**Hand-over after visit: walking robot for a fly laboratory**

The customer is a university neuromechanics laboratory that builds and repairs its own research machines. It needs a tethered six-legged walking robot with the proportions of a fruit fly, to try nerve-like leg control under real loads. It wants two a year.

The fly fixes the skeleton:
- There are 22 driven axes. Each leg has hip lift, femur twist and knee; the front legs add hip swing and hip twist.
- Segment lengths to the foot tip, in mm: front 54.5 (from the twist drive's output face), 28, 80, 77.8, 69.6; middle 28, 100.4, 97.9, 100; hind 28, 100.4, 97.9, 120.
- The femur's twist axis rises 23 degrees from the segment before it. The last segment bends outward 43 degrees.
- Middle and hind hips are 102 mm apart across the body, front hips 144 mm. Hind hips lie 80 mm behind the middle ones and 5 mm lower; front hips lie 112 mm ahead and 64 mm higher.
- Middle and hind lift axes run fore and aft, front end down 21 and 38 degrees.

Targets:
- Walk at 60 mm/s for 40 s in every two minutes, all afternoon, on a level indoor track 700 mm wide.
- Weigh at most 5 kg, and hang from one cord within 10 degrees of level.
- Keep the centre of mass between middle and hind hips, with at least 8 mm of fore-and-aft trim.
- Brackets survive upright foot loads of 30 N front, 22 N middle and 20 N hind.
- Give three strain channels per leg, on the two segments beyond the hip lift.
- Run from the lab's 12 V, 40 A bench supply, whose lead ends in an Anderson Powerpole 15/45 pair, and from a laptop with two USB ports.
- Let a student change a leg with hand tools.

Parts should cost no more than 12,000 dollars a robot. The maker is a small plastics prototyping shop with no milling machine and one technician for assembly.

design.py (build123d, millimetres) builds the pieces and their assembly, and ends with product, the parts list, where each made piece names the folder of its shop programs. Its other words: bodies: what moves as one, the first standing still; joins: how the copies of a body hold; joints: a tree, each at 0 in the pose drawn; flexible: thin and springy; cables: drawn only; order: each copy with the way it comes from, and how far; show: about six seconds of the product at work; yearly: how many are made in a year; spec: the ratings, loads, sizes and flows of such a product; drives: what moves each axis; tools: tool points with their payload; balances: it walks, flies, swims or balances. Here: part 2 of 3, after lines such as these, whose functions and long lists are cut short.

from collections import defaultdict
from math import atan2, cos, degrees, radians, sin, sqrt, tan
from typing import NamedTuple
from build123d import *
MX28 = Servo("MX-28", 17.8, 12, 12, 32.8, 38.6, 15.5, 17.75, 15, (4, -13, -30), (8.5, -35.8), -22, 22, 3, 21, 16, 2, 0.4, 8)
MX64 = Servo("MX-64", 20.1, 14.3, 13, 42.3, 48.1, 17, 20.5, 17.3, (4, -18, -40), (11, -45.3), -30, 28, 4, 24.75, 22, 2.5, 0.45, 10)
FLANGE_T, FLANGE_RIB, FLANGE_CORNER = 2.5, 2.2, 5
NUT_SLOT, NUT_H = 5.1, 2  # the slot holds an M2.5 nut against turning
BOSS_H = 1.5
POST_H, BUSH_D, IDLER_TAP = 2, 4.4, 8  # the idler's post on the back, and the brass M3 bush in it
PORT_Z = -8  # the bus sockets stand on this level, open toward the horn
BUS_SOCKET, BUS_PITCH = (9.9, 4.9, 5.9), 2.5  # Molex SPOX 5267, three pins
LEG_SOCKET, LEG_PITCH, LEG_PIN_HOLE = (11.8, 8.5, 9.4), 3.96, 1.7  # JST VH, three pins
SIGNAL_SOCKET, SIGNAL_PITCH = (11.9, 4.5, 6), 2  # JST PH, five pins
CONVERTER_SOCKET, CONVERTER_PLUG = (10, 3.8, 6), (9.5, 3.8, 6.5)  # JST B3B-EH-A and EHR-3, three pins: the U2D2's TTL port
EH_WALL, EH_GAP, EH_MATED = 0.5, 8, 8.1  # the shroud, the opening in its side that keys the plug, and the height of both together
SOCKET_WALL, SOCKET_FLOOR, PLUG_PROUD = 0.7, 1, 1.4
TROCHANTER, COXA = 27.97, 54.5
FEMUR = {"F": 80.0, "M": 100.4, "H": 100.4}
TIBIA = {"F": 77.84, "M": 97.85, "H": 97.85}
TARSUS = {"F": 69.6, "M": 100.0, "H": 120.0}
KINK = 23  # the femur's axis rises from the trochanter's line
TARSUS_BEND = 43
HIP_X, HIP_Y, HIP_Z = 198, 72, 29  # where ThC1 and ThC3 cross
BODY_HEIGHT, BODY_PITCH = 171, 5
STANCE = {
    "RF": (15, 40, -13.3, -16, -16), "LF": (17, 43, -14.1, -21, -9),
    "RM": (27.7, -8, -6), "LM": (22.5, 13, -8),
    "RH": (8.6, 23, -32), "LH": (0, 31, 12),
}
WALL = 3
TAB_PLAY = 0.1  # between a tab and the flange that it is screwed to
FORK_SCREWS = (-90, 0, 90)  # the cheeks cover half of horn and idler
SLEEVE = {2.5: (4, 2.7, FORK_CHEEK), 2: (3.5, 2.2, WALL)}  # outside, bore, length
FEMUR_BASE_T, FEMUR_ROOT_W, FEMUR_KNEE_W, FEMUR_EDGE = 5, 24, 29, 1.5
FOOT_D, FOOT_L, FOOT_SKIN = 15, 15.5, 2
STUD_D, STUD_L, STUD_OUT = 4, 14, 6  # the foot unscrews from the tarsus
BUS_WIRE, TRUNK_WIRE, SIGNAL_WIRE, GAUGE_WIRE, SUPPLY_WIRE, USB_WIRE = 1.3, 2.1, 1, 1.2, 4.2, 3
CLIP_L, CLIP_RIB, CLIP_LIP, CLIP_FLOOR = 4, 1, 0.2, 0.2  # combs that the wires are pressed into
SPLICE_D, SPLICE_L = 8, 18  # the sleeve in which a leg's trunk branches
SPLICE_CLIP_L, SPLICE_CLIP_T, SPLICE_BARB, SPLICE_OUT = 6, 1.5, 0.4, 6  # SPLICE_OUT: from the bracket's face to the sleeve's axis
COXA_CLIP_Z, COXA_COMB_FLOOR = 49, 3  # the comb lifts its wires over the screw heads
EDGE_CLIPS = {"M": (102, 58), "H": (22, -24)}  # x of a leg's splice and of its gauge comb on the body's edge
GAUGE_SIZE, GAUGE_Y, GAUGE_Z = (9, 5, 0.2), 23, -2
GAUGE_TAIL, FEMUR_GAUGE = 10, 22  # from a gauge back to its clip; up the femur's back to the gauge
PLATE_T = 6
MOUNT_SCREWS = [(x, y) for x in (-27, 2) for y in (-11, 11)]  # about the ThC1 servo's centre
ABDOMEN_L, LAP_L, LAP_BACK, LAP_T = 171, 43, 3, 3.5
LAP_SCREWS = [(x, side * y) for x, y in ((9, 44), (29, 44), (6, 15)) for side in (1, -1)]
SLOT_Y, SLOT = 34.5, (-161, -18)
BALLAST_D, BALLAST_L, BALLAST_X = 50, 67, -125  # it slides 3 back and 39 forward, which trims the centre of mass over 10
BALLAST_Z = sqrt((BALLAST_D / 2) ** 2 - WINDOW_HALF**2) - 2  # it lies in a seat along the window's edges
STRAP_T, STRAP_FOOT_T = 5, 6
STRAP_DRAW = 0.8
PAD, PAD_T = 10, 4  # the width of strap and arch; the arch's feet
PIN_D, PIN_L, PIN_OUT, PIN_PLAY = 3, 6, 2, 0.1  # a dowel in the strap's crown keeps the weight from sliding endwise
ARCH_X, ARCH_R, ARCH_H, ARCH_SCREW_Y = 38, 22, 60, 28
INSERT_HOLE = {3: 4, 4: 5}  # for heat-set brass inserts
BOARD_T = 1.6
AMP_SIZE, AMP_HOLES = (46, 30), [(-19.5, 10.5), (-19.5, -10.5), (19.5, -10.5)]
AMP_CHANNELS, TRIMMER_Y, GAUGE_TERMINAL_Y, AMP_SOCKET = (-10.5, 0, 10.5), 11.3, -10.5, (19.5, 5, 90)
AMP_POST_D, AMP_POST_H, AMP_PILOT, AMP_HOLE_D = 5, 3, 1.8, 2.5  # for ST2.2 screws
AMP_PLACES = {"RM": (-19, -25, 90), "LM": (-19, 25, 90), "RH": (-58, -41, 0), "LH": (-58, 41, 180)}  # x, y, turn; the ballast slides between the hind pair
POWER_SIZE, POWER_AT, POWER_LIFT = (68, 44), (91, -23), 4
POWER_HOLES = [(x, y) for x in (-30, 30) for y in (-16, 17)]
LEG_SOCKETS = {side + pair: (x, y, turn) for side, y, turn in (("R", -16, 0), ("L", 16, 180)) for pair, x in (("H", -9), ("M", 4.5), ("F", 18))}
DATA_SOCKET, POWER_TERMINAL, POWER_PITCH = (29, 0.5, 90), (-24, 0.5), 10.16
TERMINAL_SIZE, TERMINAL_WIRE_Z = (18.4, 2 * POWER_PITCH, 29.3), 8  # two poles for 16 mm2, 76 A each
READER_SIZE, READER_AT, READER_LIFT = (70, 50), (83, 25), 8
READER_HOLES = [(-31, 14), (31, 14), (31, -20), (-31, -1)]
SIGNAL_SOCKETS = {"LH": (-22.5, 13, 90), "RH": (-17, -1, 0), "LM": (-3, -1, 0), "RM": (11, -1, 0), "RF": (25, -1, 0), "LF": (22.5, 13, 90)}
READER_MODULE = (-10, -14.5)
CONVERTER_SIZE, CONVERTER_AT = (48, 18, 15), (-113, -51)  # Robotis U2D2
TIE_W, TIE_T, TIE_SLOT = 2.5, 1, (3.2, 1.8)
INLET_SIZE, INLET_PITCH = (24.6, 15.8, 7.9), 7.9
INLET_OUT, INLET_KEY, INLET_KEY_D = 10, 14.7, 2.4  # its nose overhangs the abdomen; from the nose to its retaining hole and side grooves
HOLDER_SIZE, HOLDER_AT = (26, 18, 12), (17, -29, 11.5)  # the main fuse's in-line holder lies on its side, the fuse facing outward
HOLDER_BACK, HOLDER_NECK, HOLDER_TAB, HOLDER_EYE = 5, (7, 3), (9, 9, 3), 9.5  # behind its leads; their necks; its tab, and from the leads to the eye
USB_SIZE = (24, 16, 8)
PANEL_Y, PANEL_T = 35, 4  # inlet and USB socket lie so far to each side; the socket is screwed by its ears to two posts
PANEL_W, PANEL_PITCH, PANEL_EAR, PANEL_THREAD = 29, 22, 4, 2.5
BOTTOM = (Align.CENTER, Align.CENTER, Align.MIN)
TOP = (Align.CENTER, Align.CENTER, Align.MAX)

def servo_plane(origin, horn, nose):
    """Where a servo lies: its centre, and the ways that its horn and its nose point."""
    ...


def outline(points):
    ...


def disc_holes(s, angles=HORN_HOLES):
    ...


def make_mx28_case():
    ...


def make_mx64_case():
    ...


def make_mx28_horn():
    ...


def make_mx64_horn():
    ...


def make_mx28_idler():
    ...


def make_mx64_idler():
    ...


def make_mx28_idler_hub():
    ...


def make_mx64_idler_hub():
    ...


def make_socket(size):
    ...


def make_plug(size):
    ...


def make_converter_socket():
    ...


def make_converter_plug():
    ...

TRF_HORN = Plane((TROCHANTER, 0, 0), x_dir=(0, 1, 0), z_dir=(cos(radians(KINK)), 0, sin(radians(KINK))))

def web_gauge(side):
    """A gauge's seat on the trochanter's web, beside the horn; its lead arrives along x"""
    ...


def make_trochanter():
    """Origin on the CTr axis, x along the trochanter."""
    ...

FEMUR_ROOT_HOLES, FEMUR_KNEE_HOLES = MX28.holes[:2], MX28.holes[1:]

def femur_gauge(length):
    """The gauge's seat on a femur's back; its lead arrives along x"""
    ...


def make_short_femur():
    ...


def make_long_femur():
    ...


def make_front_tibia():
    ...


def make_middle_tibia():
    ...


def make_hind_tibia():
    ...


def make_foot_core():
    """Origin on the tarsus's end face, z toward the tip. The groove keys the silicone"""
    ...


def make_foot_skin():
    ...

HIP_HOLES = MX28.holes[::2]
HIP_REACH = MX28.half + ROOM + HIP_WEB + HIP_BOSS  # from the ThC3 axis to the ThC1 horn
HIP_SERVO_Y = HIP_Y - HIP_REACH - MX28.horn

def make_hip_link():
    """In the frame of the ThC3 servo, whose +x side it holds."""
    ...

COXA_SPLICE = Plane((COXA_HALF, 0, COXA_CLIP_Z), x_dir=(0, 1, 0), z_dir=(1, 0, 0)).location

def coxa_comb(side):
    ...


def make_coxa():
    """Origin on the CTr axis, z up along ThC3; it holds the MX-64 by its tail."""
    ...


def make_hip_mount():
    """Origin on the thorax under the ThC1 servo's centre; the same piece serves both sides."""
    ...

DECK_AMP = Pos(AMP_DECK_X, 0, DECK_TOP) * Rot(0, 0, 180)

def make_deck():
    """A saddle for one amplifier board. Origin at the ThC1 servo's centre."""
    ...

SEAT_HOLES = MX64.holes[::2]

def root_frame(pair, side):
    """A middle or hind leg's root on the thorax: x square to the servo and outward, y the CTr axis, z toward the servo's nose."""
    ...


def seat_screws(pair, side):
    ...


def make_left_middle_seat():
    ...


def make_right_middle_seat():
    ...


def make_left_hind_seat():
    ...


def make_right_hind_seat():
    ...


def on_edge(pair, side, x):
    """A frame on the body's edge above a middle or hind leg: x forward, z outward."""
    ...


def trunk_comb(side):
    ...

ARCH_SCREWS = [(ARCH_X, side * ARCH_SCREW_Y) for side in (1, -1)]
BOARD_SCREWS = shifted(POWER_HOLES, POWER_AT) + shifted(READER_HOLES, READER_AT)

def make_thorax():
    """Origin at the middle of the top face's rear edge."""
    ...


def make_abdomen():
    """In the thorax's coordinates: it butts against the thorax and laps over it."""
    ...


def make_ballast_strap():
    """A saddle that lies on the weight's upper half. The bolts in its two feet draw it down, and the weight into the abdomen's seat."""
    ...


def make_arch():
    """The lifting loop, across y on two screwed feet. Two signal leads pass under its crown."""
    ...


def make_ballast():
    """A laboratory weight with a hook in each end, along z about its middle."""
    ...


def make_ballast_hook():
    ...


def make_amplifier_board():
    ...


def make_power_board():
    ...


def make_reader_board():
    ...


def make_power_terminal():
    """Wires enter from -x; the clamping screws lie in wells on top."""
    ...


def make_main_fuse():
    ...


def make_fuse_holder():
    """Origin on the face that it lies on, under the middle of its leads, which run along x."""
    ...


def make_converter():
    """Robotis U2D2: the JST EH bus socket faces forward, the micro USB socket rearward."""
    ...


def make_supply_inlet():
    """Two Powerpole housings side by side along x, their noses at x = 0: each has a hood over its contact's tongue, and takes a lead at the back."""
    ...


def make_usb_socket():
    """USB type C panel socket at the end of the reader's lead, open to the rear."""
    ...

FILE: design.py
def make_converter_tie():
    """Drawn round the converter and its shelf. Origin under the converter's middle."""
    _, width, height = CONVERTER_SIZE
    with BuildPart() as tie:
        with BuildSketch(Plane.YZ):
            inside = outline([(-width / 2, -PLATE_T), (width / 2, -PLATE_T), (width / 2, height), (-width / 2, height)])
            add(inside)
            offset(amount=TIE_T)
            with Locations((0, -PLATE_T)):
                Rectangle(5, 3.6, align=(Align.CENTER, Align.MAX))
            add(inside, mode=Mode.SUBTRACT)
        extrude(amount=TIE_W / 2, both=True)
    return tie.part


def make_lead_splice():
    """Three soldered splices, each in its own sleeve, under one of glue-lined heat-shrink, along x"""
    with BuildPart() as sleeve:
        Cylinder(SPLICE_D / 2, SPLICE_L, rotation=(0, 90, 0))
        chamfer(sleeve.edges().filter_by(GeomType.CIRCLE), 0.5)
    return sleeve.part


def make_strain_gauge():
    """Two grids at right angles on one foil, with a terminal strip for the lead at its -x end."""
    length, width, foil = GAUGE_SIZE
    with BuildPart() as gauge:
        Box(*GAUGE_SIZE, align=BOTTOM)
        with Locations((1 - length / 2, 0, foil)):
            Box(2, width, GAUGE_WIRE, align=BOTTOM)
    return gauge.part


# ================================================================ standard parts
# Screws that go into horns, idlers and flange nuts have a locking patch
SCREW_HEADS = {"ISO4762": {2: (3.8, 2, 1.5), 2.5: (4.5, 2.5, 2), 3: (5.5, 3, 2.5)}, "ISO7045": {3: (5.6, 2.4, 2)}, "TAPPING": {2.2: (4.2, 1.8, 1.5)}}  # across, high, key
WASHERS = {2: (5, 0.3), 2.5: (6, 0.5), 3: (7, 0.5)}  # across, thick
HORN_SCREW, FORK_SCREW = (2, 6), (2.5, 8)


def key_socket(z, key, depth):
    with BuildSketch(Plane.XY.offset(z)) as hexagon:
        RegularPolygon(key / 2, 6, major_radius=False)
    extrude(hexagon.sketch, amount=-depth, mode=Mode.SUBTRACT)


def make_screw(standard, d, length):
    across, high, key = SCREW_HEADS[standard][d]
    with BuildPart() as screw:
        Cylinder(across / 2, high, align=BOTTOM)
        chamfer(screw.edges().group_by(Axis.Z)[-1], high * (0.1 if standard == "ISO4762" else 0.45))
        Cylinder(d / 2, length, align=TOP)
        key_socket(high, key, high / 2)
    return screw.part


def make_washer_screw(d, length):
    """A socket cap screw with a captive washer. Origin on the washer's bearing face."""
    across, thick = WASHERS[d]
    screw = make_screw("ISO4762", d, length)
    with BuildPart() as sems:
        Cylinder(across / 2, thick, align=BOTTOM)
        with Locations((0, 0, thick)):
            add(screw)
    return sems.part


def make_countersunk_screw(d, length):
    with BuildPart() as screw:
        Cone(d / 2, 1.12 * d, 0.62 * d, align=TOP)
        Cylinder(d / 2, length, align=TOP)
        key_socket(0, 2, 1.3)
    return screw.part


def make_stud():
    with BuildPart() as stud:
        Cylinder(STUD_D / 2, STUD_L, align=TOP)
    return stud.part


def make_nut(d, flats, high):
    with BuildPart() as nut:
        with BuildSketch():
            RegularPolygon(flats / 2, 6, major_radius=False)
            Circle(d / 2, mode=Mode.SUBTRACT)
        extrude(amount=high)
    return nut.part


def make_dowel():
    with BuildPart() as pin:
        Cylinder(PIN_D / 2, PIN_L, align=BOTTOM)
    return pin.part


def make_lock_nut():
    with BuildPart() as nut:
        add(make_nut(3, 5.5, 2.4))
        with Locations((0, 0, 2.4)):
            Cone(2.6, 2.2, 1.6, align=BOTTOM)
            Cylinder(1.5, 1.6, align=BOTTOM, mode=Mode.SUBTRACT)
    return nut.part


def make_sleeve(outside, inside, length, align=BOTTOM):
    """Washers, spacers, sleeves and heat-set inserts."""
    with BuildPart() as sleeve:
        Cylinder(outside / 2, length, align=align)
        Cylinder(inside / 2, length, align=align, mode=Mode.SUBTRACT)
    return sleeve.part


# ================================================================ layout: every copy's place, body and step of assembly
places, bodies, joins, joints, drives, cables, plugging = defaultdict(list), {"thorax": []}, [], [], [], [], []
OPEN, SLOTTED, SCOOPED = [(0, 10, 0)], [(0, 5, 0), (18, 0, 0)], [(0, 6, 0), (-20, 0, 0), (0, 0, 30)]  # a servo plug's moves: tailward, out from the case, hornward
UP, DOWN = (0, 0, 1), (0, 0, -1)
FLIP = Rot(180, 0, 0)
BODY = Pos(0, 0, BODY_HEIGHT) * Rot(0, -BODY_PITCH, 0)
SIDES = {"R": -1, "L": 1}


def point(at, *xyz):
    return [round(v, 3) for v in (at * Pos(*xyz)).position]


def way(at, xyz):
    return [round(v, 6) for v in ((at * Pos(*xyz)).position - at.position).normalized()]


def lift(angle):
    return Rot(0, -angle, 0)


def copy(piece, at, body):
    places[piece].append(at)
    bodies.setdefault(body, []).append(f"{piece}-{len(places[piece])}")
    return bodies[body][-1]


def step(copies, at, side=UP, travel=20):
    return {"put": copies, "from": way(at, side), "travel": travel}


def group(name, steps, at, side, travel):
    return [{"group": name, "steps": steps}, step(["@" + name], at, side, travel)]


def fasten(piece, at, spots, body, travel=15):
    """One step: copies of a screw, nut or spacer that come down the z axis of a frame."""
    return step([copy(piece, at * Pos(*spot), body) for spot in spots], at, UP, travel)


def inserts(piece, at, spots, host, body="thorax"):
    pressed = fasten(piece, at, spots, body)
    joins.extend([name, host, "press"] for name in pressed["put"])  # knurled and melted in with a hot iron
    return pressed


def port(at, s, side):
    """A servo's bus socket, with z out of it."""
    return at * Pos(side * (s.waist + BUS_SOCKET[1] / 2), s.port, PORT_Z) * Rot(0, 0, -side * 90)


def plug_in(kind, socket, at, body, *moves):
    """A plug goes down into its socket; on a servo it first comes in between the flanges, by moves in the socket's frame."""
    plug = copy(f"{kind} plug", at, body)
    joins.append([plug, socket, "press"])  # held by its contacts and a friction ramp
    if moves:
        return {"put": [plug], "path": [[Vector(move).length * v for v in way(at, move)] for move in ((0, 0, 6), *moves)]}
    return step([plug], at, UP, 12)


def fitted_board(piece, name, screw, holes, parts):
    """Connectors are soldered to the loose board; then it is screwed down and plugged. A part is a piece, its place on the board and its kind of plug."""
    board = copy(piece, frames[name], "thorax")
    soldered = [(copy(part, at := on_board(name, *spot), "thorax"), at, kind) for part, spot, kind in parts]
    joins.extend([part, board, "solder"] for part, _, _ in soldered)
    return [
        *group(f"{board} soldered", [{"put": [board]}, step([part for part, _, _ in soldered], frames[name])], frames[name], UP, 20),
        fasten(screw, frames[name], [(x, y, BOARD_T) for x, y in holes], "thorax"),
        *[plug_in(kind, part, at, "thorax") for part, at, kind in soldered if kind],
    ]


def on_board(board, x, y, turn=0):
    return frames[board] * Pos(x, y, BOARD_T) * Rot(0, 0, turn)


def servo(joint, s, at, fixed, moving, nuts, plugs, fork=False, turn=0):
    """The steps that ready a servo: the nuts behind the flange holes that are used and, for a fork, its idler. Its plugs go in when the robot
    stands, each by its way. The case lies on the fixed body; horn and idler are turned to meet the moving one's screws."""
    case, horn = copy(f"{s.name} case", at, fixed), copy(f"{s.name} horn", at * Rot(0, 0, turn), moving)
    bush = copy(f"{s.name} bush", at * Pos(0, 0, -s.face - POST_H), fixed)
    sockets = {side: copy(f"{s.name} socket", port(at, s, side), fixed) for side in (1, -1)}
    drives.append({"joint": joint, "by": [case, horn], **RATINGS[s.name], "brake": False})
    for side, moves in plugs.items():
        plugging.append(plug_in("Bus", sockets[side], port(at, s, side), fixed, *[(side * x, y, z) for x, y, z in moves]))
    steps = [{"put": [case, horn, bush, *sockets.values()]}]
    for x, y, face in nuts:
        at_tail = y == s.tail_hole[1]
        seat = at * Pos(x, y, face * (s.flange - FLANGE_T) - (face > 0) * NUT_H) * Rot(0, 0, 90 * at_tail)
        steps.append(step([copy("Flange nut", seat, fixed)], at, (0, -1, 0) if at_tail else (x, 0, 0), 7))
    if fork:
        idler = [copy(f"{s.name} idler", at * Rot(0, 0, turn), moving), copy(f"{s.name} idler hub", at, fixed)]
        steps += [step(idler, at, DOWN, 8), fasten("Idler screw", at * FLIP, [(0, 0, s.horn + BOSS_H)], fixed)]
    return steps


def both_flanges(holes):
    return [(x, y, face) for x, y in holes for face in (1, -1)]


def tab_screws(s, at, holes, body):
    z = s.flange + TAB_PLAY + WALL
    return [fasten("Flange screw", at, [(x, y, z) for x, y in holes], body, 10), fasten("Flange screw", at * FLIP, [(x, -y, z) for x, y in holes], body, 10)]


def horn_screws(seat, body):
    """Screws from behind a bracket into the MX-28 horn on the upper side of the frame."""
    return fasten("Horn screw", seat * FLIP, [(x, y, WALL) for x, y in disc_holes(MX28)], body, 10)


def cheek_spots(s):
    return [(x, y, s.horn + TAB_PLAY + SLEEVE[s.thread][2]) for x, y in disc_holes(s, FORK_SCREWS)]


def fork_sleeves(piece, s, at, host, body):
    return [inserts(piece, at * Rot(side * 90, 0, 0), cheek_spots(s), host, body) for side in (1, -1)]


def fork_screws(piece, s, at, body):
    return [fasten(piece, at * Rot(side * 90, 0, 0), cheek_spots(s), body, 10) for side in (1, -1)]


def hinge(name, on, moves, at, axis, stands):
    low, high = LIMITS[name[1:]]
    joints.append({"name": name, "type": "hinge", "on": on, "moves": moves, "at": point(at), "axis": way(at, axis), "range": [low - stands, high - stands]})


def turn_to(at, link):
    """The angle about a servo's axis at which a link's x lies."""
    x = (at.inverse() * link).x_axis.direction
    return degrees(atan2(x.Y, x.X))


def amplifier(name, at):
    frames[name, "amplifier"] = at * Pos(0, 0, AMP_POST_H)
    return fitted_board("Amplifier board", (name, "amplifier"), "Board screw", AMP_HOLES, [("Signal socket", AMP_SOCKET, "Signal")])


def splice(name, clip, host, body):
    """The sleeve of a leg's lead snaps into its clip when the leads are plugged."""
    frames[name, "splice"] = at = clip * Pos(0, 0, SPLICE_OUT)
    sleeve = copy("Lead splice", at, body)
    joins.append([sleeve, host, "snap"])
    plugging.append(step([sleeve], at, UP, 8))


RATINGS = {"MX-28": {"rated": 0.5, "peak": 2.5, "speed": 330}, "MX-64": {"rated": 1.2, "peak": 6.0, "speed": 378}}  # a fifth of stall, stall, no load
# Limits of the controller. ThC1 from upright, ThC3 from straight ahead, CTr from square to its servo, FTi from square to the femur
LIMITS = {
    "F ThC1": (-10, 35), "F ThC3": (20, 70), "F CTr": (-40, 22), "F TrF": (-45, 15), "F FTi": (-40, 35),
    "M CTr": (-10, 55), "M TrF": (-40, 35), "M FTi": (-45, 35),
    "H CTr": (-10, 55), "H TrF": (-25, 50), "H FTi": (-52, 20),
}
FOOT_FORCE = {"F": 30, "M": 22, "H": 20}
frames, feet, foot_loads = {}, [], []


def gauge_seats(name):
    """Three tee rosettes: one on the trochanter's web to each side of the horn, and one on the femur's back"""
    side = SIDES[name[0]]
    return [*[("trochanter", frames[name, "fork"] * web_gauge(k * side)) for k in (1, -1)], ("femur", frames[name, "femur"] * femur_gauge(FEMUR[name[1]]))]


def leg(name, root, on, ctr_at):
    """Trochanter to foot. Returns the steps that build them, and the fork's place and body."""
    side, pair = SIDES[name[0]], name[1]
    ctr, trf, fti = STANCE[name][-3:]
    hip_fork, thigh, shank = (f"{name} {link}" for link in ("trochanter", "femur", "tibia"))
    fork_at = root * lift(ctr)
    femur_at = fork_at * Pos(TROCHANTER, 0, 0) * lift(KINK) * Rot(side * trf, 0, 0)
    knee_at = femur_at * Pos(FEMUR[pair], 0, 0)
    tibia_at = knee_at * lift(fti - 90)
    foot_at = tibia_at * Pos(TIBIA[pair], 0, 0) * lift(TARSUS_BEND) * Pos(TARSUS[pair] - FOOT_L, 0, 0) * Rot(0, 90, 0)
    trf_at = femur_at * servo_plane((MX28.horn, 0, 0), (-1, 0, 0), UP).location
    fti_at = knee_at * servo_plane((0, 0, 0), (0, -side, 0), DOWN).location
    frames.update({(name, key): at for key, at in dict(root=root, CTr=ctr_at, fork=fork_at, femur=femur_at, TrF=trf_at, knee=knee_at, FTi=fti_at, tibia=tibia_at, foot=foot_at).items()})
    hinge(f"{name} CTr", on, hip_fork, root, (0, -1, 0), ctr)
    hinge(f"{name} TrF", hip_fork, thigh, femur_at, (side, 0, 0), trf)
    hinge(f"{name} FTi", thigh, shank, knee_at, (0, -1, 0), fti)

    root_holes = [(k * MX28.row, y) for k in (1, -1) for y in FEMUR_ROOT_HOLES]
    knee_holes = [(side * MX28.row, y) for y in FEMUR_KNEE_HOLES]
    fork = copy("Trochanter", fork_at, hip_fork)
    link = copy("Short femur" if pair == "F" else "Long femur", femur_at, thigh)
    shin = copy({"F": "Front tibia", "M": "Middle tibia", "H": "Hind tibia"}[pair], tibia_at, shank)
    core, skin, stud = copy("Foot core", foot_at, shank), copy("Foot skin", foot_at, shank), copy("Foot stud", foot_at * Pos(0, 0, STUD_L - STUD_OUT), shank)
    joins.extend([[skin, core, "overmould"], [stud, core, "glue"]])
    feet.append({"on": skin, "at": point(foot_at, 0, 0, FOOT_L), "payload_kg": 0})  # a foot: the robot carries nothing but its ballast
    foot_loads.append({"on": shin, "newtons": FOOT_FORCE[pair], "way": UP, "at": point(foot_at)})
    steps = [
        *servo(f"{name} TrF", MX28, trf_at, thigh, hip_fork, [(x, y, -1) for x, y in root_holes], {1: OPEN, -1: OPEN}, turn=side * trf),
        *group(f"{name} fork", [{"put": [fork]}, *fork_sleeves("Fork sleeve", MX64, fork_at, fork, hip_fork)], femur_at, (-1, 0, 0), 20),
        horn_screws(fork_at * TRF_HORN.location, hip_fork),
        step([link], femur_at, (1, 0, 0)),
        fasten("Femur screw", trf_at * FLIP, [(x, -y, MX28.flange + FEMUR_BASE_T) for x, y in root_holes], thigh),
        *group(f"{name} knee servo", servo(f"{name} FTi", MX28, fti_at, thigh, shank, both_flanges(knee_holes), {side: SCOOPED}, True, turn_to(fti_at, tibia_at)), femur_at, (1, 0, 0), 20),
        *tab_screws(MX28, fti_at, knee_holes, thigh),
        *group(f"{name} tibia", [
            {"put": [shin]},
            *fork_sleeves("Knee sleeve", MX28, tibia_at, shin, shank),
            inserts("Foot insert", foot_at, [(0, 0)], shin, shank),
            *group(f"{name} foot", [{"put": [core]}, step([skin], foot_at), step([stud], foot_at, DOWN)], foot_at, UP, 10),
        ], tibia_at, (1, 0, 0), 30),
        *fork_screws("Horn screw", MX28, tibia_at, shank),
    ]
    for host, at in gauge_seats(name):
        gauge = copy("Strain gauge", at, f"{name} {host}")
        joins.append([gauge, fork if host == "trochanter" else link, "glue"])
        steps.append(step([gauge], at, UP, 3))
    return steps, fork_at, hip_fork


def rear_leg(name):
    """A middle or hind leg, built aside with its seat and screwed under the thorax."""
    side, pair = SIDES[name[0]], name[1]
    root = BODY * root_frame(pair, side)
    ctr_at = root * servo_plane((0, 0, 0), (0, -side, 0), UP).location
    holes = [(-side * MX64.row, y) for y in SEAT_HOLES]
    seat = copy(f"{'Left' if side > 0 else 'Right'} {'middle' if pair == 'M' else 'hind'} seat", BODY, "thorax")
    steps, fork_at, fork = leg(name, root, "thorax", ctr_at)
    ready = servo(f"{name} CTr", MX64, ctr_at, "thorax", fork, both_flanges(holes), {side: OPEN, -side: SLOTTED}, True, turn_to(ctr_at, fork_at))
    splice(name, BODY * on_edge(pair, side, EDGE_CLIPS[pair][0]), thorax, "thorax")
    return [
        *group(f"{name} leg", [
            {"put": [seat]},
            inserts("Long insert", BODY * Pos(0, 0, -PLATE_T), seat_screws(pair, side), seat),
            *group(f"{name} root servo", ready, root, (1, 0, 0), 20),
            *tab_screws(MX64, ctr_at, holes, "thorax"),
            *group(f"{name} limb", steps, fork_at, (1, 0, 0), 30),
            *fork_screws("Fork screw", MX64, fork_at, fork),
        ], BODY, DOWN, 30),
        fasten("Seat screw", BODY, seat_screws(pair, side), "thorax"),
    ]


def front_leg(name):
    """A front leg, built aside with its hip and screwed on the thorax's nose."""
    side = SIDES[name[0]]
    swing, twist = STANCE[name][:2]
    hip, coxa = f"{name} hip", f"{name} coxa"
    base = BODY * Pos(HIP_X, side * HIP_SERVO_Y, HIP_Z)
    mount_at = base * Pos(0, 0, -HIP_Z)
    thc1_at = base * servo_plane((0, 0, 0), (0, side, 0), (1, 0, 0)).location
    hip_at = BODY * Pos(HIP_X, side * HIP_Y, HIP_Z) * Rot(0, swing, 0)
    thc3_at = hip_at * servo_plane((0, 0, 0), DOWN, (1, 0, 0)).location
    link_at = hip_at * servo_plane((0, 0, 0), (0, 0, side), (1, 0, 0)).location
    root = hip_at * Rot(0, 0, side * twist) * Pos(0, 0, -MX28.horn - COXA)
    ctr_at = root * servo_plane((0, 0, 0), (0, -side, 0), DOWN).location
    frames.update({(name, "ThC1"): thc1_at, (name, "hip"): hip_at, (name, "ThC3"): thc3_at})
    hinge(f"{name} ThC1", "thorax", hip, hip_at, (0, 1, 0), swing)
    hinge(f"{name} ThC3", hip, coxa, hip_at, (0, 0, side), twist)
    under, over = ([(k * side * MX28.row, y) for y in HIP_HOLES] for k in (-1, 1))
    tail = [(k * MX64.tail_hole[0], MX64.tail_hole[1]) for k in (1, -1)]
    mount, bracket = copy("Hip mount", mount_at, "thorax"), copy("Coxa", root, coxa)
    splice(name, root * COXA_SPLICE * Rot(0, 0, 90 + side * 90), bracket, coxa)
    steps, fork_at, fork = leg(name, root, coxa, ctr_at)
    return [
        *group(f"{name} leg", [
            {"put": [mount]},
            inserts("Long insert", mount_at * FLIP, MOUNT_SCREWS, mount),
            *group(f"{name} swing servo", servo(f"{name} ThC1", MX28, thc1_at, "thorax", hip, both_flanges(under + over), {-side: SLOTTED}, turn=side * swing), base, UP, 20),
            *tab_screws(MX28, thc1_at, under, "thorax"),
            step([copy("Deck", base, "thorax")], base),
            *tab_screws(MX28, thc1_at, over, "thorax"),
            step([copy("Hip link", link_at, hip)], hip_at, (0, side, 0)),
            horn_screws(link_at * Plane.YZ.offset(HIP_REACH).location, hip),
            *group(f"{name} twist servo", servo(f"{name} ThC3", MX28, thc3_at, hip, coxa, both_flanges(under), {side: OPEN, -side: SLOTTED}, turn=turn_to(thc3_at, root)), hip_at, (0, side, 0), 20),
            *tab_screws(MX28, thc3_at, under, hip),
            step([bracket], root, DOWN),
            horn_screws(root * Pos(0, 0, COXA), coxa),
            *group(f"{name} root servo", servo(f"{name} CTr", MX64, ctr_at, coxa, fork, both_flanges(tail), {1: OPEN, -1: OPEN}, True, turn_to(ctr_at, fork_at)), root, DOWN, 20),
            *tab_screws(MX64, ctr_at, tail, coxa),
            *group(f"{name} limb", steps, fork_at, (1, 0, 0), 30),
            *fork_screws("Fork screw", MX64, fork_at, fork),
        ], BODY, UP, 150),
        fasten("Body screw", mount_at * FLIP, [(x, y, PLATE_T) for x, y in MOUNT_SCREWS], "thorax"),
        *amplifier(name, base * DECK_AMP),
    ]


def spaced_board(piece, at, holes, height, parts):
    frames[piece] = at * Pos(0, 0, height)
    return [fasten(f"{piece} spacer", at, holes, "thorax"), *fitted_board(piece, piece, f"{piece} screw", holes, parts)]


def usb_socket():
    """It drops between its posts, and two screws from the rear draw its ears against them."""
    frames["USB socket"] = at = BODY * Pos(-ABDOMEN_L, PANEL_Y)
    return [step([copy("USB socket", at, "thorax")], BODY), fasten("Panel screw", at * Plane.ZY.location, [(USB_SIZE[2] / 2, k * PANEL_PITCH / 2) for k in (1, -1)], "thorax")]


def supply_feed():
    """The inlet drops over the ribs of its cheeks and the fuse holder on its plinth; one screw holds each down."""
    frames["Supply inlet"] = inlet_at = BODY * Pos(-ABDOMEN_L - INLET_OUT, -PANEL_Y)
    frames["Fuse holder"] = holder_at = BODY * Pos(*HOLDER_AT)
    holder, fuse = (copy(piece, holder_at, "thorax") for piece in ("Fuse holder", "Main fuse"))
    joins.append([fuse, holder, "press"])  # its blades lie between spring contacts
    return [
        step([copy("Supply inlet", inlet_at, "thorax")], BODY),
        fasten("Inlet screw", inlet_at, [(INLET_KEY, 0, INLET_SIZE[2])], "thorax"),
        inserts("Short insert", holder_at, [(0, HOLDER_EYE)], abdomen),
        step([holder], BODY),
        fasten("Holder screw", holder_at, [(0, HOLDER_EYE, HOLDER_TAB[2])], "thorax"),
        step([fuse], BODY, (0, -1, 0)),
    ]


thorax, abdomen = copy("Thorax", BODY, "thorax"), copy("Abdomen", BODY, "thorax")

ballast_at = BODY * Pos(BALLAST_X, 0, BALLAST_Z) * Rot(0, 90, 0) * Rot(0, 0, 90)
ballast = [copy("Ballast", ballast_at, "thorax"), *[copy("Ballast hook", ballast_at * turn, "thorax") for turn in (Rot(), FLIP)]]
strap = copy("Ballast strap", BODY * Pos(BALLAST_X, 0), "thorax")
strap_pin = copy("Strap pin", BODY * Pos(BALLAST_X, 0, BALLAST_Z + BALLAST_D / 2 - PIN_OUT), "thorax")
joins.append([strap_pin, strap, "glue"])
strap_bolts = [(BALLAST_X, side * SLOT_Y) for side in (1, -1)]
converter_port = BODY * Pos(*CONVERTER_AT) * Plane.YZ.location * Pos(0, CONVERTER_SIZE[2] / 2, CONVERTER_SIZE[0] / 2 - CONVERTER_SOCKET[2])
converter_socket = copy("Converter socket", converter_port, "thorax")
converter, converter_tie = (copy(piece, BODY * Pos(*CONVERTER_AT), "thorax") for piece in ("Converter", "Converter tie"))
joins.extend([[converter_tie, converter, "tie"], [converter_tie, abdomen, "tie"]])
order = [
    {"put": [thorax]},
    inserts("Short insert", BODY, LAP_SCREWS + ARCH_SCREWS + BOARD_SCREWS, thorax),
    *[s for name in ("RH", "LH", "RM", "LM") for s in rear_leg(name)],
    *[s for name in ("RF", "LF") for s in front_leg(name)],
    step([abdomen], BODY),
    fasten("Lap screw", BODY * Pos(0, 0, LAP_T), LAP_SCREWS, "thorax"),
    step([copy("Arch", BODY * Pos(ARCH_X, 0, LAP_T), "thorax")], BODY),
    fasten("Body screw", BODY * Pos(0, 0, LAP_T + PAD_T), ARCH_SCREWS, "thorax"),
    *spaced_board("Power board", BODY * Pos(*POWER_AT), POWER_HOLES, POWER_LIFT, [
        *[("Leg socket", spot, "Leg") for spot in LEG_SOCKETS.values()], ("Bus socket", DATA_SOCKET, "Bus"), ("Power terminal", POWER_TERMINAL, None),
    ]),
    *spaced_board("Reader board", BODY * Pos(*READER_AT), READER_HOLES, READER_LIFT, [("Signal socket", spot, "Signal") for spot in SIGNAL_SOCKETS.values()]),
    *[s for name, (x, y, turn) in AMP_PLACES.items() for s in amplifier(name, BODY * Pos(x, y) * Rot(0, 0, turn))],
    step(ballast, BODY, UP, 40),
    *group("strap with its pin", [{"put": [strap]}, step([strap_pin], BODY)], BODY, UP, 50),
    fasten("Washer", BODY * Pos(0, 0, STRAP_DRAW + STRAP_FOOT_T), strap_bolts, "thorax"),
    fasten("Strap bolt", BODY * Pos(0, 0, STRAP_DRAW + STRAP_FOOT_T + WASHERS[3][1]), strap_bolts, "thorax", 25),
    fasten("Washer", BODY * FLIP * Pos(0, 0, PLATE_T), strap_bolts, "thorax"),
    fasten("Strap nut", BODY * FLIP * Pos(0, 0, PLATE_T + WASHERS[3][1]), strap_bolts, "thorax"),
    step([converter, converter_socket], BODY),
    {"put": [converter_tie], "in_place": "tied"},
    plug_in("Converter", converter_socket, converter_port, "thorax", *OPEN),
    *supply_feed(),
    *usb_socket(),
    *plugging,
]

# ================================================================ leads
# 12 V rail: a bench supply of 40 A, which limits at 50 A or less; all 22 servos stalled would draw 47 A. It feeds the inlet (55 A), a red and a black
#   10 AWG lead (55 A) and the power board's terminal (76 A a pole). The red lead passes a 30 A main fuse, which bears four stalled legs (33 A) and
#   opens on a short or a lasting stall of all six. The latching stop button that cuts the rail stands on the bench, in the operator's reach
# Each leg has a 10 A fuse, a 10 A plug and a 16 AWG three-core trunk (ground, 12 V, data). With all its servos stalled a front leg draws 9.7 A and
#   the others 6.9 A, so only a short blows the fuse. At a splice the trunk parts into 21 AWG branches, and none of their 3 A plugs passes over 2.8 A:
#   one branch to each of CTr's two sockets (2.05 A each); one through TrF to FTi (2.8 A); in front, one through ThC3 to ThC1 (2.8 A).
#   The servos hold their own drivers, encoders and overload cut-outs, and have no brakes. Walking takes 7 A in all and 2.6 A at most in a leg.
# Data: the U2D2, on the laptop's USB 5 V, drives the half-duplex bus through the power board; its lead has a JST EH plug at the U2D2 and a Molex one at the board.
# 5 V rail: the laptop's second USB port, 0.5 A, feeds the reader board; its regulator gives 3.3 V, 0.05 A to the six amplifier boards.
# Strain: each of the 18 rosettes is a half bridge, so that the nylon's swelling with heat cancels. Its three twisted cores lie in a clip beside it,
#   then in a comb on coxa or body, and end in its amplifier's terminal; a five-core lead takes three channels to the reader's multiplexers.
# Pins: every lead joins pin 1 to pin 1, and so on. On the bus 1 is ground, 2 is 12 V and 3 is data; on a signal lead 1 to 3 are the channels,
#   4 is 3.3 V and 5 is ground
SPLICE_PINS = {"RF": 1, "RM": 1, "RH": -1, "LF": -1, "LM": -1, "LH": -1}  # the way along a sleeve's y in which ground, 12 V and data lie, as its trunk brings them
BUS_COLOURS = ["black rubber"] * 3
SIGNAL_COLOURS = ["#e07a3a plastic", "#7a5aa0 plastic", "#a9bdb0 plastic", "#c8402e plastic", "#d8d8d4 plastic"]
GAUGE_COLOUR = "#d9bcc0 plastic"
PLUG_BEND = 8.5  # the wires leave a plug straight for so far

# The corners of each lead's way: the frame that carries the corner, and its place in that frame. Corners on the back hold as they stand, the others
# are mirrored for the right side. Across joints a lead is a quarter longer than the widest reach between its holds.
WAYS = {
    "RF trunk": [("back", 110, -17, 32), ("back", 140, -6, 23)],
    "LF trunk": [("back", 127, 4, 45), ("back", 147, -6, 27)],
    "RM trunk": [("back", 109, -50, 39), ("back", 131, -52, 17)],
    "LM trunk": [("back", 114, -16, 39), ("back", 132, 8, 31), ("back", 133, 49, 12)],
    "RH trunk": [("back", 73, -60, 34), ("back", 56, -59, 8)],
    "LH trunk": [("back", 69, 1, 39), ("back", 52, 28, 31), ("back", 54, 56, 18)],
    "F trunk loop": [("body", 153, 56, 35), ("hip", -37, 20, -43), ("root", 16, 53, 34)],
    "F CTr inner": [("root", 18, -26, 38), ("root", -14, -41, 27), ("root", -23, -12, 28)],
    "F CTr outer": [("root", 33, -20, 42), ("root", 31, -10, 32)],
    "F TrF": [("root", 33, -38, 41), ("root", 23, -28, 10), ("femur", -15, -38, -15), ("femur", 12, -37, -24)],
    "F FTi": [("femur", 14, 31, -23), ("femur", 36, 35, -19), ("knee", -30, 11, -7), ("knee", -17, -6, -4)],
    "F ThC3": [("root", 28, 27, 54), ("hip", -17, 59, -18), ("hip", -24, 33, -9)],
    "F ThC1": [("hip", -44, -14, -7), ("hip", -63, -15, 6), ("body", 126, 14, 44), ("body", 131, 40, 7), ("body", 157, 35, 11)],
    "M CTr inner": [("root", -2, 7, 21), ("root", -14, -15, 26), ("root", -20, -6, 2)],
    "H CTr inner": [("root", -8, 12, 12), ("root", -18, -4, 20), ("root", -17, -9, 1)],
    "M CTr outer": [("root", -16, 34, 13), ("root", -15, 27, -13), ("root", 6, 26, -31), ("root", 31, 15, -33), ("root", 32, -7, -30)],
    "H CTr outer": [("root", -10, 25, 20), ("root", -26, 29, -3), ("root", -17, 28, -14), ("root", 8, 25, -29), ("root", 32, 17, -34), ("root", 33, -6, -32)],
    "M TrF": [("root", -7, 36, 19), ("root", 19, 31, 19), ("femur", 38, 55, -11), ("femur", 9, 25, -27)],
    "LM TrF": [("root", -7, 39, 22), ("root", 19, 34, 24), ("femur", 38, 55, -11), ("femur", 11, 27, -33)],
    "H TrF": [("root", -3, 32, 22), ("root", 25, 38, 11), ("femur", 24, 48, -17), ("femur", 13, 31, -33)],
    "FTi": [("femur", 13, -32, -23), ("femur", 36, -36, -20), ("knee", -30, -11, -1), ("knee", -15, -8, -2)],
    "RF gauges": [("back", 161, -5, 59), ("back", 141, -12, 52), ("back", 151, -55, 54), ("hip", -46, 5, -4), ("root", -23, 28, 45)],
    "LF gauges": [("back", 156, 48, 57), ("back", 155, 57, 54), ("hip", -46, 11, -5), ("root", -24, 26, 45)],
    "M gauges": [("body", 6, 51, 10), ("body", 36, 63, 11)],
    "H gauges": [("body", -40, 65, 2)],
    "F gauge 1": [("root", 12, 45, 34), ("fork", 10, 57, 22)],
    "F gauge 2": [("root", 27, 55, 42), ("root", 43, 6, 23), ("fork", 41, -23, 30), ("fork", 29, -26, 30)],
    "F gauge 3": [("root", 37, 41, 65), ("root", 47, 17, 37), ("femur", 4, -5, 13)],
    "M gauge 1": [("root", 5, 3, 31), ("fork", 25, 23, 35)],
    "M gauge 2": [("root", 10, 12, 31), ("fork", 12, -23, 36)],
    "M gauge 3": [("root", -5, -4, 52), ("fork", 40, -4, 49), ("femur", 9, 11, 16)],
    "H gauge 1": [("root", 7, 11, 38), ("fork", 31, 33, 41)],
    "H gauge 2": [("root", 5, 9, 37), ("fork", 18, -17, 33)],
    "H gauge 3": [("root", 2, 13, 49), ("fork", 38, 2, 46), ("femur", 16, -2, 15)],
    "RF signal": [("back", 140, -22, 78), ("back", 118, 12, 56)],
    "LF signal": [("back", 138, 28, 80), ("back", 114, 36, 58)],
    "RM signal": [("back", 4, -4, 30), ("back", 36, -2, 44), ("back", 66, 6, 46)],
    "LM signal": [("back", 14, 46, 36), ("back", 52, 32, 44)],
    "RH signal": [("back", -16, -24, 34), ("back", 20, -12, 46), ("back", 48, 14, 44)],
    "LH signal": [("back", -50, 36, 30), ("back", -10, 28, 34), ("back", 30, 36, 38)],
    "data": [("back", -72, -52, 26), ("back", -20, -48, 28), ("back", 30, -42, 32), ("back", 64, -30, 50), ("back", 112, -30, 54)],
    "plus": [("back", -131, -39, 22), ("back", -90, -39, 25), ("back", -48, -28, 22)],
    "minus": [("back", -132, -34, 22), ("back", -90, -34, 25), ("back", -48, -22, 24), ("back", -2, -14, 22), ("back", 32, -12, 17)],
    "USB": [("back", -126, 42, 18), ("back", -92, 49, 20), ("back", -60, 43, 22), ("back", -44, 26, 23), ("back", -10, 10, 23)],
}


def lead(d, colours, pitch, start, corners, end, hand=1):
    """Wires side by side from one connector to another, rounding the corners of a polygon. A connector is a body and a frame with its pins
    counted along x and its wires leaving along z; a corner is a body and a point, and after a comb also the way that its grooves lie side by side.
    Where the two connectors' pins face opposite ways, the wires make half a turn of the given hand before their last two bends."""
    (first, a), (last, b) = start, end
    spots = [a.position, *[Vector(corner[1]) for corner in corners], b.position]
    carriers = [(first,), *corners[1:], (last,)]
    stations, row = [], a.x_axis.direction
    for k, (p, q, (body, *corner)) in enumerate(zip(spots, spots[1:], carriers)):
        heading, at_end = (q - p).normalized(), k == len(corners)
        across = b.x_axis.direction if at_end else Vector(corner[1]) if corner[1:] else None
        row = (row - heading * row.dot(heading) if across is None else across * row.dot(across)).normalized()
        gap = pitch[0] if k == 0 else pitch[1] if at_end else d + (CLIP_RIB if corner[1:] else 0.1)
        stations.append((body, p if k == 0 else q if at_end else (p + q) / 2, heading, row * gap))
    if len(colours) > 1 and row.dot(b.x_axis.direction) < 0:
        turns = [hand * 180 * min(1, k / (len(corners) - 2)) for k in range(len(stations))]
        stations = [(body, p, heading, gap.rotate(Axis((0, 0, 0), heading), turn)) for turn, (body, p, heading, gap) in zip(turns, stations)]
    for k, colour in enumerate(colours):
        aside = k - (len(colours) - 1) / 2
        cables.append({"d": d, "finish": colour, "through": [[body, [round(v, 2) for v in p + gap * aside], [round(v, 4) for v in heading]] for body, p, heading, gap in stations]})


def plugged(body, at, size=BUS_SOCKET, proud=PLUG_PROUD):
    return body, at * Pos(0, 0, size[2] + proud)


def out_of(connector, length=PLUG_BEND):
    return connector[0], point(connector[1], 0, 0, length)


def in_comb(body, at, d, groove=0, floor=CLIP_FLOOR, reach=PLUG_BEND):
    """Two corners that lead along a comb's groove."""
    ends = [point(at, k * reach, groove * (d + CLIP_RIB), floor + d / 2) for k in (-1, 1)]
    return [(body, ends[0]), (body, ends[1], way(at, (0, 1, 0)))]


def via(name, key, shift=(0, 0, 0)):
    """The corners of a leg's way, or of one over the back."""
    side, base = SIDES.get(name[:1], 1), f"{name} coxa" if name[1:] == "F" else "thorax"
    carrier = {"back": "thorax", "body": "thorax", "hip": f"{name} hip", "root": base, "fork": f"{name} trochanter", "femur": f"{name} femur", "knee": f"{name} femur"}
    spots = WAYS.get(f"{name} {key}".strip()) or WAYS.get(f"{name[1:]} {key}") or WAYS[key]
    return [(carrier[on], Vector(point(frames.get((name, on), BODY), x, y * (1 if on == "back" else side), z)) + Vector(shift)) for on, x, y, z in spots]


def bus(start, corners, end, pitch=BUS_PITCH, hand=1):
    lead(BUS_WIRE, BUS_COLOURS, (pitch, BUS_PITCH), start, [out_of(start), *corners, out_of(end)], end, hand)


def wire_servos(name):
    side, front = SIDES[name[0]], name[1] == "F"
    base, hip, thigh = f"{name} coxa" if front else "thorax", f"{name} hip", f"{name} femur"

    def socket(body, joint, k):
        return plugged(body, port(frames[name, joint], MX64 if joint == "CTr" else MX28, k * side))

    def sleeve(end, layer):
        """Where a lead leaves the splice's +x or -x end; the leads lie in layers from the clip outward."""
        return base, frames[name, "splice"] * Plane((end * SPLICE_L / 2, 0, layer), x_dir=(0, SPLICE_PINS[name], 0), z_dir=(end, 0, 0)).location

    board, feed = plugged("thorax", on_board("Power board", *LEG_SOCKETS[name]), LEG_SOCKET), sleeve(-1, -1) if front else sleeve(1, 0)
    trunk = via(name, "trunk") + (in_comb("thorax", BODY * trunk_comb(side), TRUNK_WIRE, reach=12) + via(name, "trunk loop") if front else [])
    lead(TRUNK_WIRE, BUS_COLOURS, (LEG_PITCH, TRUNK_WIRE + 0.1), board, [out_of(board, 14), *trunk, out_of(feed, 14)], feed)
    out, layer = 1 if front else -1, BUS_WIRE + 0.2
    bus(sleeve(out, -layer), via(name, "CTr inner"), socket(base, "CTr", 1 if front else -1), layer, hand=out)
    bus(sleeve(out, 0), via(name, "CTr outer"), socket(base, "CTr", -1 if front else 1), layer, hand=out)
    bus(sleeve(out, layer), via(name, "TrF"), socket(thigh, "TrF", 1 if front else -1), layer)
    bus(socket(thigh, "TrF", -1 if front else 1), via(name, "FTi"), socket(thigh, "FTi", 1))
    if front:
        bus(sleeve(-1, layer), via(name, "ThC3"), socket(hip, "ThC3", 1), layer, hand=-1)
        bus(socket(hip, "ThC3", -1), via(name, "ThC1"), socket("thorax", "ThC1", -1), hand=-1)


def wire_gauges(name):
    side, pair = SIDES[name[0]], name[1]
    if pair == "F":
        holder, at, floor = f"{name} coxa", frames[name, "root"] * coxa_comb(side), COXA_COMB_FLOOR
    else:
        holder, at, floor = "thorax", BODY * on_edge(pair, side, EDGE_CLIPS[pair][1]), CLIP_FLOOR
    for k, (x, (host, seat)) in enumerate(zip(AMP_CHANNELS, gauge_seats(name))):
        terminal = ("thorax", frames[name, "amplifier"] * Plane((x, GAUGE_TERMINAL_Y - 3.1, BOARD_T + 2.5), x_dir=(1, 0, 0), z_dir=(0, -1, 0)).location)
        gauge = (f"{name} {host}", seat * Plane.ZY.location * Pos(GAUGE_SIZE[2] + GAUGE_WIRE / 2, 0, GAUGE_SIZE[0] / 2))
        corners = [
            out_of(terminal, 6), *via(name, "gauges", Vector(1.2, 0.8, 1.2) * (k - 1)), *in_comb(holder, at, GAUGE_WIRE, side * (1 - k), floor, 7),
            *via(name, f"gauge {k + 1}"), *in_comb(gauge[0], seat * Pos(-GAUGE_TAIL, 0), GAUGE_WIRE, reach=5),
        ]
        lead(GAUGE_WIRE, [GAUGE_COLOUR], (0, 0), terminal, corners, gauge)
    amplifier_plug = plugged("thorax", on_board((name, "amplifier"), *AMP_SOCKET), SIGNAL_SOCKET)
    reader_plug = plugged("thorax", on_board("Reader board", *SIGNAL_SOCKETS[name]), SIGNAL_SOCKET)
    lead(SIGNAL_WIRE, SIGNAL_COLOURS, (SIGNAL_PITCH, SIGNAL_PITCH), amplifier_plug, [out_of(amplifier_plug, 15), *via(name, "signal"), out_of(reader_plug, 18)], reader_plug)


for leg_name in STANCE:
    wire_servos(leg_name)
    wire_gauges(leg_name)

bus(plugged("thorax", converter_port, CONVERTER_SOCKET, EH_MATED - CONVERTER_SOCKET[2]), via("", "data"), plugged("thorax", on_board("Power board", *DATA_SOCKET)))
RED_LEAD, BLACK_LEAD = ["#c8402e rubber"], ["black rubber"]
inlet_plus, inlet_minus = (("thorax", frames["Supply inlet"] * Plane.YZ.location * Pos(k * INLET_PITCH / 2, INLET_SIZE[2] / 2, INLET_SIZE[0] - 3)) for k in (-1, 1))
clamp_plus, clamp_minus = (("thorax", on_board("Power board", *POWER_TERMINAL) * Plane.ZY.location * Pos(TERMINAL_WIRE_Z, k * POWER_PITCH / 2, TERMINAL_SIZE[0] / 2 - 3)) for k in (-1, 1))
fuse_in, fuse_out = (("thorax", frames["Fuse holder"] * Pos(0, 0, HOLDER_SIZE[2] / 2) * Rot(0, k * 90, 0) * Pos(0, 0, HOLDER_SIZE[0] / 2 + HOLDER_NECK[1])) for k in (-1, 1))
lead(SUPPLY_WIRE, RED_LEAD, (0, 0), inlet_plus, [out_of(inlet_plus, 14), *via("", "plus"), out_of(fuse_in, 10)], fuse_in)
lead(SUPPLY_WIRE, RED_LEAD, (0, 0), fuse_out, [out_of(fuse_out), out_of(clamp_plus, 10)], clamp_plus)
lead(SUPPLY_WIRE, BLACK_LEAD, (0, 0), inlet_minus, [out_of(inlet_minus, 14), *via("", "minus"), out_of(clamp_minus, 10)], clamp_minus)
usb = ("thorax", frames["USB socket"] * Plane.YZ.location * Pos(0, USB_SIZE[2] / 2, USB_SIZE[0]))
module = ("thorax", on_board("Reader board", *READER_MODULE) * Plane.ZY.location * Pos(4.5, 0, 24.5))
lead(USB_WIRE, BLACK_LEAD, (0, 0), usb, [out_of(usb, 8), *via("", "USB"), out_of(module, 25)], module)

# ================================================================ walking
# One step of 85 mm as the joints' angles at every second beat: the foot lands, bears for six beats, and swings forward 50 mm up.
# The thorax is commanded to 190 mm and 9 degrees nose up, which gives the legs room to walk with their feet close under the knees,
# where the floor has a short lever on CTr and TrF. A front foot lands 85 mm ahead of its hip.
# Duty: 40 s of walking in every 2 minutes, and the rest lying down. The controller also lays it down when a servo reports 65 C,
# before the cut-out at 80 C
STEP = {
    "F": [(7, 48, -39.4, -8, -4.7), (12.8, 50, -35.6, -8, -11), (18.7, 52, -33.6, -8, -14.7), (24.6, 54, -33.5, -8, -16.2), (17.4, 55, -6.1, -13, -37.9)],
    "M": [(25.9, -8.7, -36.4), (24.1, 0.6, -34.9), (20.3, 9.8, -31.1), (14.4, 18.9, -25.2), (44.6, 5.2, -38.3)],
    "H": [(43.4, -16.8, -48.9), (39.2, -8.3, -46.5), (33.5, -0.4, -42.2), (26.6, 7.1, -36), (54.3, 3.4, -45.9)],
}
LANDING, MID_STANCE = 0, 3  # beats. The robot waits with all six legs as they land, and every drive within its lasting rating
CROUCH = {"F": (13.7, 51, -16.3, -8, -33.3), "M": (33.6, 3.2, -43.1), "H": (45.6, -5.4, -51.3)}  # the feet at mid-stance, the thorax as low as in the stance
TRIPOD = ("RF", "LM", "RH")  # the other three legs are half a step behind
AXES = ("ThC1", "ThC3", "CTr", "TrF", "FTi")
BEATS, HALF_STEPS, BEAT = 10, 3, 0.2  # seconds
# The stance is for six feet, with the hind ones trailing, and is only passed through. The feet shift by turns, with four down or more.
TURNS, TURN_TIME = (("LM", "RF"), ("RM", "LF"), ("LH",), ("RH",)), 0.2  # seconds
TURN_LIFT = {"F": 30, "M": 20, "H": 12}  # degrees of CTr
# Every run ends in the rest pose, and the next rises from it by the same moves backward. The feet are set wide (first row), and stay there while the body
# sinks 83 mm (last row) on to the tails of its four root servos, which stand 95 by 68 mm about the centre of mass. There the drives are switched off
LYING_DOWN = {
    "F": [(4, 49.4, -35, -14, 28.1), (4, 49.4, -13, -14, 6.4), (4, 49.4, 5, -14, -6), (4, 49.4, 21, -14, -11.2)],
    "M": [(18.6, -0.9, 12.3), (31.2, 0.4, 0.8), (42.2, 2.2, -7), (52.2, 4.6, -12)],
    "H": [(17.2, 17.8, -15.1), (25.7, 20.1, -22.8), (33.2, 23.2, -28.6), (40, 27.3, -32.5)],
}
SINK_TIME = 0.3  # seconds a row, and for each move of the body over its six feet


def from_stance(name, angles):
    """A leg's joints, measured from the stance."""
    return {f"{name} {axis}": round(angle - stands, 1) for axis, angle, stands in zip(AXES[-len(angles):], angles, STANCE[name])}


def leg_pose(name, beat):
    before, after = (STEP[name[1]][k % BEATS // 2] for k in (beat, beat + 1))
    return from_stance(name, [(a + b) / 2 for a, b in zip(before, after)])


def gait(beat):
    return {joint: angle for name in STANCE for joint, angle in leg_pose(name, beat + (0 if name in TRIPOD else BEATS // 2)).items()}


def standing(beat):
    """All six legs at the same beat."""
    return {joint: angle for name in STANCE for joint, angle in leg_pose(name, beat).items()}


def crouching():
    return {joint: angle for name in STANCE for joint, angle in from_stance(name, CROUCH[name[1]]).items()}


def lying(row):
    return {joint: angle for name in STANCE for joint, angle in from_stance(name, LYING_DOWN[name[1]][row]).items()}


def shift_feet(start, end, turns):
    """Lifts the legs by turns from one pose and sets them down in another."""
    moves = []
    for legs in turns:
        down = {joint: angle for joint, angle in end.items() if joint[:2] in legs}
        lifted = {joint: round((start[joint] + angle) / 2 + TURN_LIFT[joint[1]] * joint.endswith("CTr"), 1) for joint, angle in down.items()}
        moves += [{"move": pose, "seconds": TURN_TIME} for pose in (lifted, down)]
    return moves


show = [
    {"light": True, "seconds": 0.2},
    *shift_feet(dict.fromkeys(crouching(), 0), crouching(), TURNS),
    *[{"move": standing(beat), "seconds": SINK_TIME} for beat in (LANDING, MID_STANCE)],
    *[{"move": gait(MID_STANCE + beat), "seconds": BEAT, "steady": True} for beat in range(HALF_STEPS * BEATS // 2 + 1)],
    *[{"move": pose, "seconds": SINK_TIME} for pose in (standing(MID_STANCE), crouching())],
    *shift_feet(crouching(), lying(0), reversed(TURNS)),
    *[{"move": lying(row), "seconds": SINK_TIME, "steady": True} for row in (1, 2, 3)],
]


def copies(piece, shape):
    return [at * shape for at in places[piece]]


if __name__ == "__main__":
    assembly = Compound(children=[
        *copies("Thorax", make_thorax()),  # Thorax
        *copies("Abdomen", make_abdomen()),  # Abdomen
        *copies("Arch", make_arch()),  # Arch
        *copies("Ballast strap", make_ballast_strap()),  # Ballast strap
        *copies("Left middle seat", make_left_middle_seat()),  # Left middle seat
        *copies("Right middle seat", make_right_middle_seat()),  # Right middle seat
        *copies("Left hind seat", make_left_hind_seat()),  # Left hind seat
        *copies("Right hind seat", make_right_hind_seat()),  # Right hind seat
        *copies("Hip mount", make_hip_mount()),  # Hip mount
        *copies("Deck", make_deck()),  # Deck
        *copies("Hip link", make_hip_link()),  # Hip link
        *copies("Coxa", make_coxa()),  # Coxa
        *copies("Trochanter", make_trochanter()),  # Trochanter
        *copies("Short femur", make_short_femur()),  # Short femur
        *copies("Long femur", make_long_femur()),  # Long femur
        *copies("Front tibia", make_front_tibia()),  # Front tibia
        *copies("Middle tibia", make_middle_tibia()),  # Middle tibia
        *copies("Hind tibia", make_hind_tibia()),  # Hind tibia
        *copies("Foot core", make_foot_core()),  # Foot core
        *copies("Foot skin", make_foot_skin()),  # Foot skin
        *copies("Amplifier board", make_amplifier_board()),  # Amplifier board
        *copies("Power board", make_power_board()),  # Power board
        *copies("Reader board", make_reader_board()),  # Reader board
        *copies("MX-28 case", make_mx28_case()),  # MX-28 case
        *copies("MX-28 horn", make_mx28_horn()),  # MX-28 horn
        *copies("MX-28 bush", make_sleeve(BUSH_D, 3, IDLER_TAP)),  # MX-28 bush
        *copies("MX-28 socket", make_socket(BUS_SOCKET)),  # MX-28 socket
        *copies("MX-28 idler", make_mx28_idler()),  # MX-28 idler
        *copies("MX-28 idler hub", make_mx28_idler_hub()),  # MX-28 idler hub
        *copies("MX-64 case", make_mx64_case()),  # MX-64 case
        *copies("MX-64 horn", make_mx64_horn()),  # MX-64 horn
        *copies("MX-64 bush", make_sleeve(BUSH_D, 3, IDLER_TAP)),  # MX-64 bush
        *copies("MX-64 socket", make_socket(BUS_SOCKET)),  # MX-64 socket
        *copies("MX-64 idler", make_mx64_idler()),  # MX-64 idler
        *copies("MX-64 idler hub", make_mx64_idler_hub()),  # MX-64 idler hub
        *copies("Bus plug", make_plug(BUS_SOCKET)),  # Bus plug
        *copies("Bus socket", make_socket(BUS_SOCKET)),  # Bus socket
        *copies("Leg socket", make_socket(LEG_SOCKET)),  # Leg socket
        *copies("Leg plug", make_plug(LEG_SOCKET)),  # Leg plug
        *copies("Lead splice", make_lead_splice()),  # Lead splice
        *copies("Signal socket", make_socket(SIGNAL_SOCKET)),  # Signal socket
        *copies("Signal plug", make_plug(SIGNAL_SOCKET)),  # Signal plug
        *copies("Strain gauge", make_strain_gauge()),  # Strain gauge
        *copies("Converter socket", make_converter_socket()),  # Converter socket
        *copies("Converter plug", make_converter_plug()),  # Converter plug
        *copies("Power terminal", make_power_terminal()),  # Power terminal
        *copies("Fuse holder", make_fuse_holder()),  # Fuse holder
        *copies("Main fuse", make_main_fuse()),  # Main fuse
        *copies("Ballast", make_ballast()),  # Ballast
        *copies("Ballast hook", make_ballast_hook()),  # Ballast hook
        *copies("Converter", make_converter()),  # Converter
        *copies("Supply inlet", make_supply_inlet()),  # Supply inlet
        *copies("USB socket", make_usb_socket()),  # USB socket
        *copies("Converter tie", make_converter_tie()),  # Converter tie
        *copies("Horn screw", make_washer_screw(*HORN_SCREW)),  # Horn screw
        *copies("Fork screw", make_washer_screw(*FORK_SCREW)),  # Fork screw
        *copies("Fork sleeve", make_sleeve(*SLEEVE[MX64.thread], TOP)),  # Fork sleeve
        *copies("Knee sleeve", make_sleeve(*SLEEVE[MX28.thread], TOP)),  # Knee sleeve
        *copies("Inlet screw", make_screw("TAPPING", 2.2, 13)),  # Inlet screw
        *copies("Holder screw", make_screw("ISO7045", 3, 8)),  # Holder screw
        *copies("Panel screw", make_screw("ISO4762", PANEL_THREAD, 8)),  # Panel screw
        *copies("Flange screw", make_screw("ISO4762", 2.5, 8)),  # Flange screw
        *copies("Femur screw", make_screw("ISO4762", 2.5, 10)),  # Femur screw
        *copies("Idler screw", make_screw("ISO7045", 3, 10)),  # Idler screw
        *copies("Lap screw", make_screw("ISO7045", 3, 8)),  # Lap screw
        *copies("Body screw", make_screw("ISO7045", 3, 12)),  # Body screw
        *copies("Power board screw", make_screw("ISO7045", 3, 10)),  # Power board screw
        *copies("Reader board screw", make_screw("ISO4762", 3, 14)),  # Reader board screw
        *copies("Strap bolt", make_screw("ISO4762", 3, 20)),  # Strap bolt
        *copies("Board screw", make_screw("TAPPING", 2.2, 6.5)),  # Board screw
        *copies("Seat screw", make_countersunk_screw(3, 12)),  # Seat screw
        *copies("Foot stud", make_stud()),  # Foot stud
        *copies("Flange nut", make_nut(2.5, 5, NUT_H)),  # Flange nut
        *copies("Strap pin", make_dowel()),  # Strap pin
        *copies("Strap nut", make_lock_nut()),  # Strap nut
        *copies("Washer", make_sleeve(WASHERS[3][0], 3.2, WASHERS[3][1])),  # Washer
        *copies("Short insert", make_sleeve(INSERT_HOLE[3], 3, 5, TOP)),  # Short insert
        *copies("Long insert", make_sleeve(INSERT_HOLE[3], 3, 6, TOP)),  # Long insert
        *copies("Foot insert", make_sleeve(INSERT_HOLE[4], 4, 6, TOP)),  # Foot insert
        *copies("Power board spacer", make_sleeve(6, 3.2, POWER_LIFT)),  # Power board spacer
        *copies("Reader board spacer", make_sleeve(6, 3.2, READER_LIFT)),  # Reader board spacer
    ])


def printed(folder):
    return {"folder": folder, "material": "PA12", "finish": "#2b2b2c plastic"}


def servo_pieces(s, rating, grams, idler):
    unit = f"Dynamixel {s.name}T smart servo, {rating}"
    bearing = f"Dynamixel idler set {idler} with ball bearing"

    def tapped(z):
        return [{"male": False, "d": s.thread, "pitch": s.pitch, "from": [x, y, z * s.horn], "to": [x, y, z * (s.horn - s.disc_t)]} for x, y in disc_holes(s)]

    return {
        f"{s.name} case": {"bought": unit, "finish": "#1c1c1e plastic", "grams": grams[0]},
        f"{s.name} bush": {"bought": unit, "material": "brass", "finish": "brass", "grams": 0.6, "threads": [{"male": False, "d": 3, "pitch": 0.5, "from": [0, 0, 0], "to": [0, 0, IDLER_TAP]}]},
        f"{s.name} horn": {"bought": unit, "material": "aluminium", "finish": "aluminium", "grams": grams[1], "threads": tapped(1)},
        f"{s.name} socket": {"bought": unit, "finish": "white plastic", "grams": 0.3},
        f"{s.name} idler": {"bought": bearing, "material": "aluminium", "finish": "aluminium", "grams": grams[2], "threads": tapped(-1)},
        f"{s.name} idler hub": {"bought": bearing, "material": "steel", "finish": "stainless steel", "grams": grams[3]},
    }


def washer_screw(size, pitch, grams):
    d, length = size
    thread = {"male": True, "d": d, "pitch": pitch, "from": [0, 0, 0], "to": [0, 0, WASHERS[d][1] - length]}
    return {"bought": f"socket cap screw M{d}x{length} with captive washer", "material": "stainless steel", "finish": "stainless steel", "grams": grams, "threads": [thread]}


def screw_sleeve(s, grams):
    outside, inside, length = SLEEVE[s.thread]
    return {"bought": f"knurled brass compression limiter for M{s.thread}, bore {inside}, outside {outside}, {length} long", "material": "brass", "finish": "brass", "grams": grams}


EAR_THREADS = [
    {"male": False, "d": PANEL_THREAD, "pitch": 0.45, "from": [PANEL_T, y, USB_SIZE[2] / 2], "to": [PANEL_T + PANEL_EAR, y, USB_SIZE[2] / 2]}
    for y in (PANEL_PITCH / 2, -PANEL_PITCH / 2)
]

product = {
    "name": "Fruit fly hexapod research robot",
    "yearly": 2,
    "pieces": {
        "Thorax": printed("thorax"),
        "Abdomen": printed("abdomen"),
        "Arch": printed("arch"),
        "Ballast strap": printed("ballast_strap"),
        "Left middle seat": printed("left_middle_seat"),
        "Right middle seat": printed("right_middle_seat"),
        "Left hind seat": printed("left_hind_seat"),
        "Right hind seat": printed("right_hind_seat"),
        "Hip mount": printed("hip_mount"),
        "Deck": printed("deck"),
        "Hip link": printed("hip_link"),
        "Coxa": printed("coxa"),
        "Trochanter": printed("trochanter"),
        "Short femur": printed("short_femur"),
        "Long femur": printed("long_femur"),
        "Front tibia": printed("front_tibia"),
        "Middle tibia": printed("middle_tibia"),
        "Hind tibia": printed("hind_tibia"),
        "Foot core": printed("foot_core"),
        "Foot skin": {"folder": "foot_skin", "material": "silicone", "finish": "#a9b1bc rubber"},
        "Amplifier board": {"folder": "amplifier_board", "material": "FR4"},
        "Power board": {"folder": "power_board", "material": "FR4"},
        "Reader board": {"folder": "reader_board", "material": "FR4"},
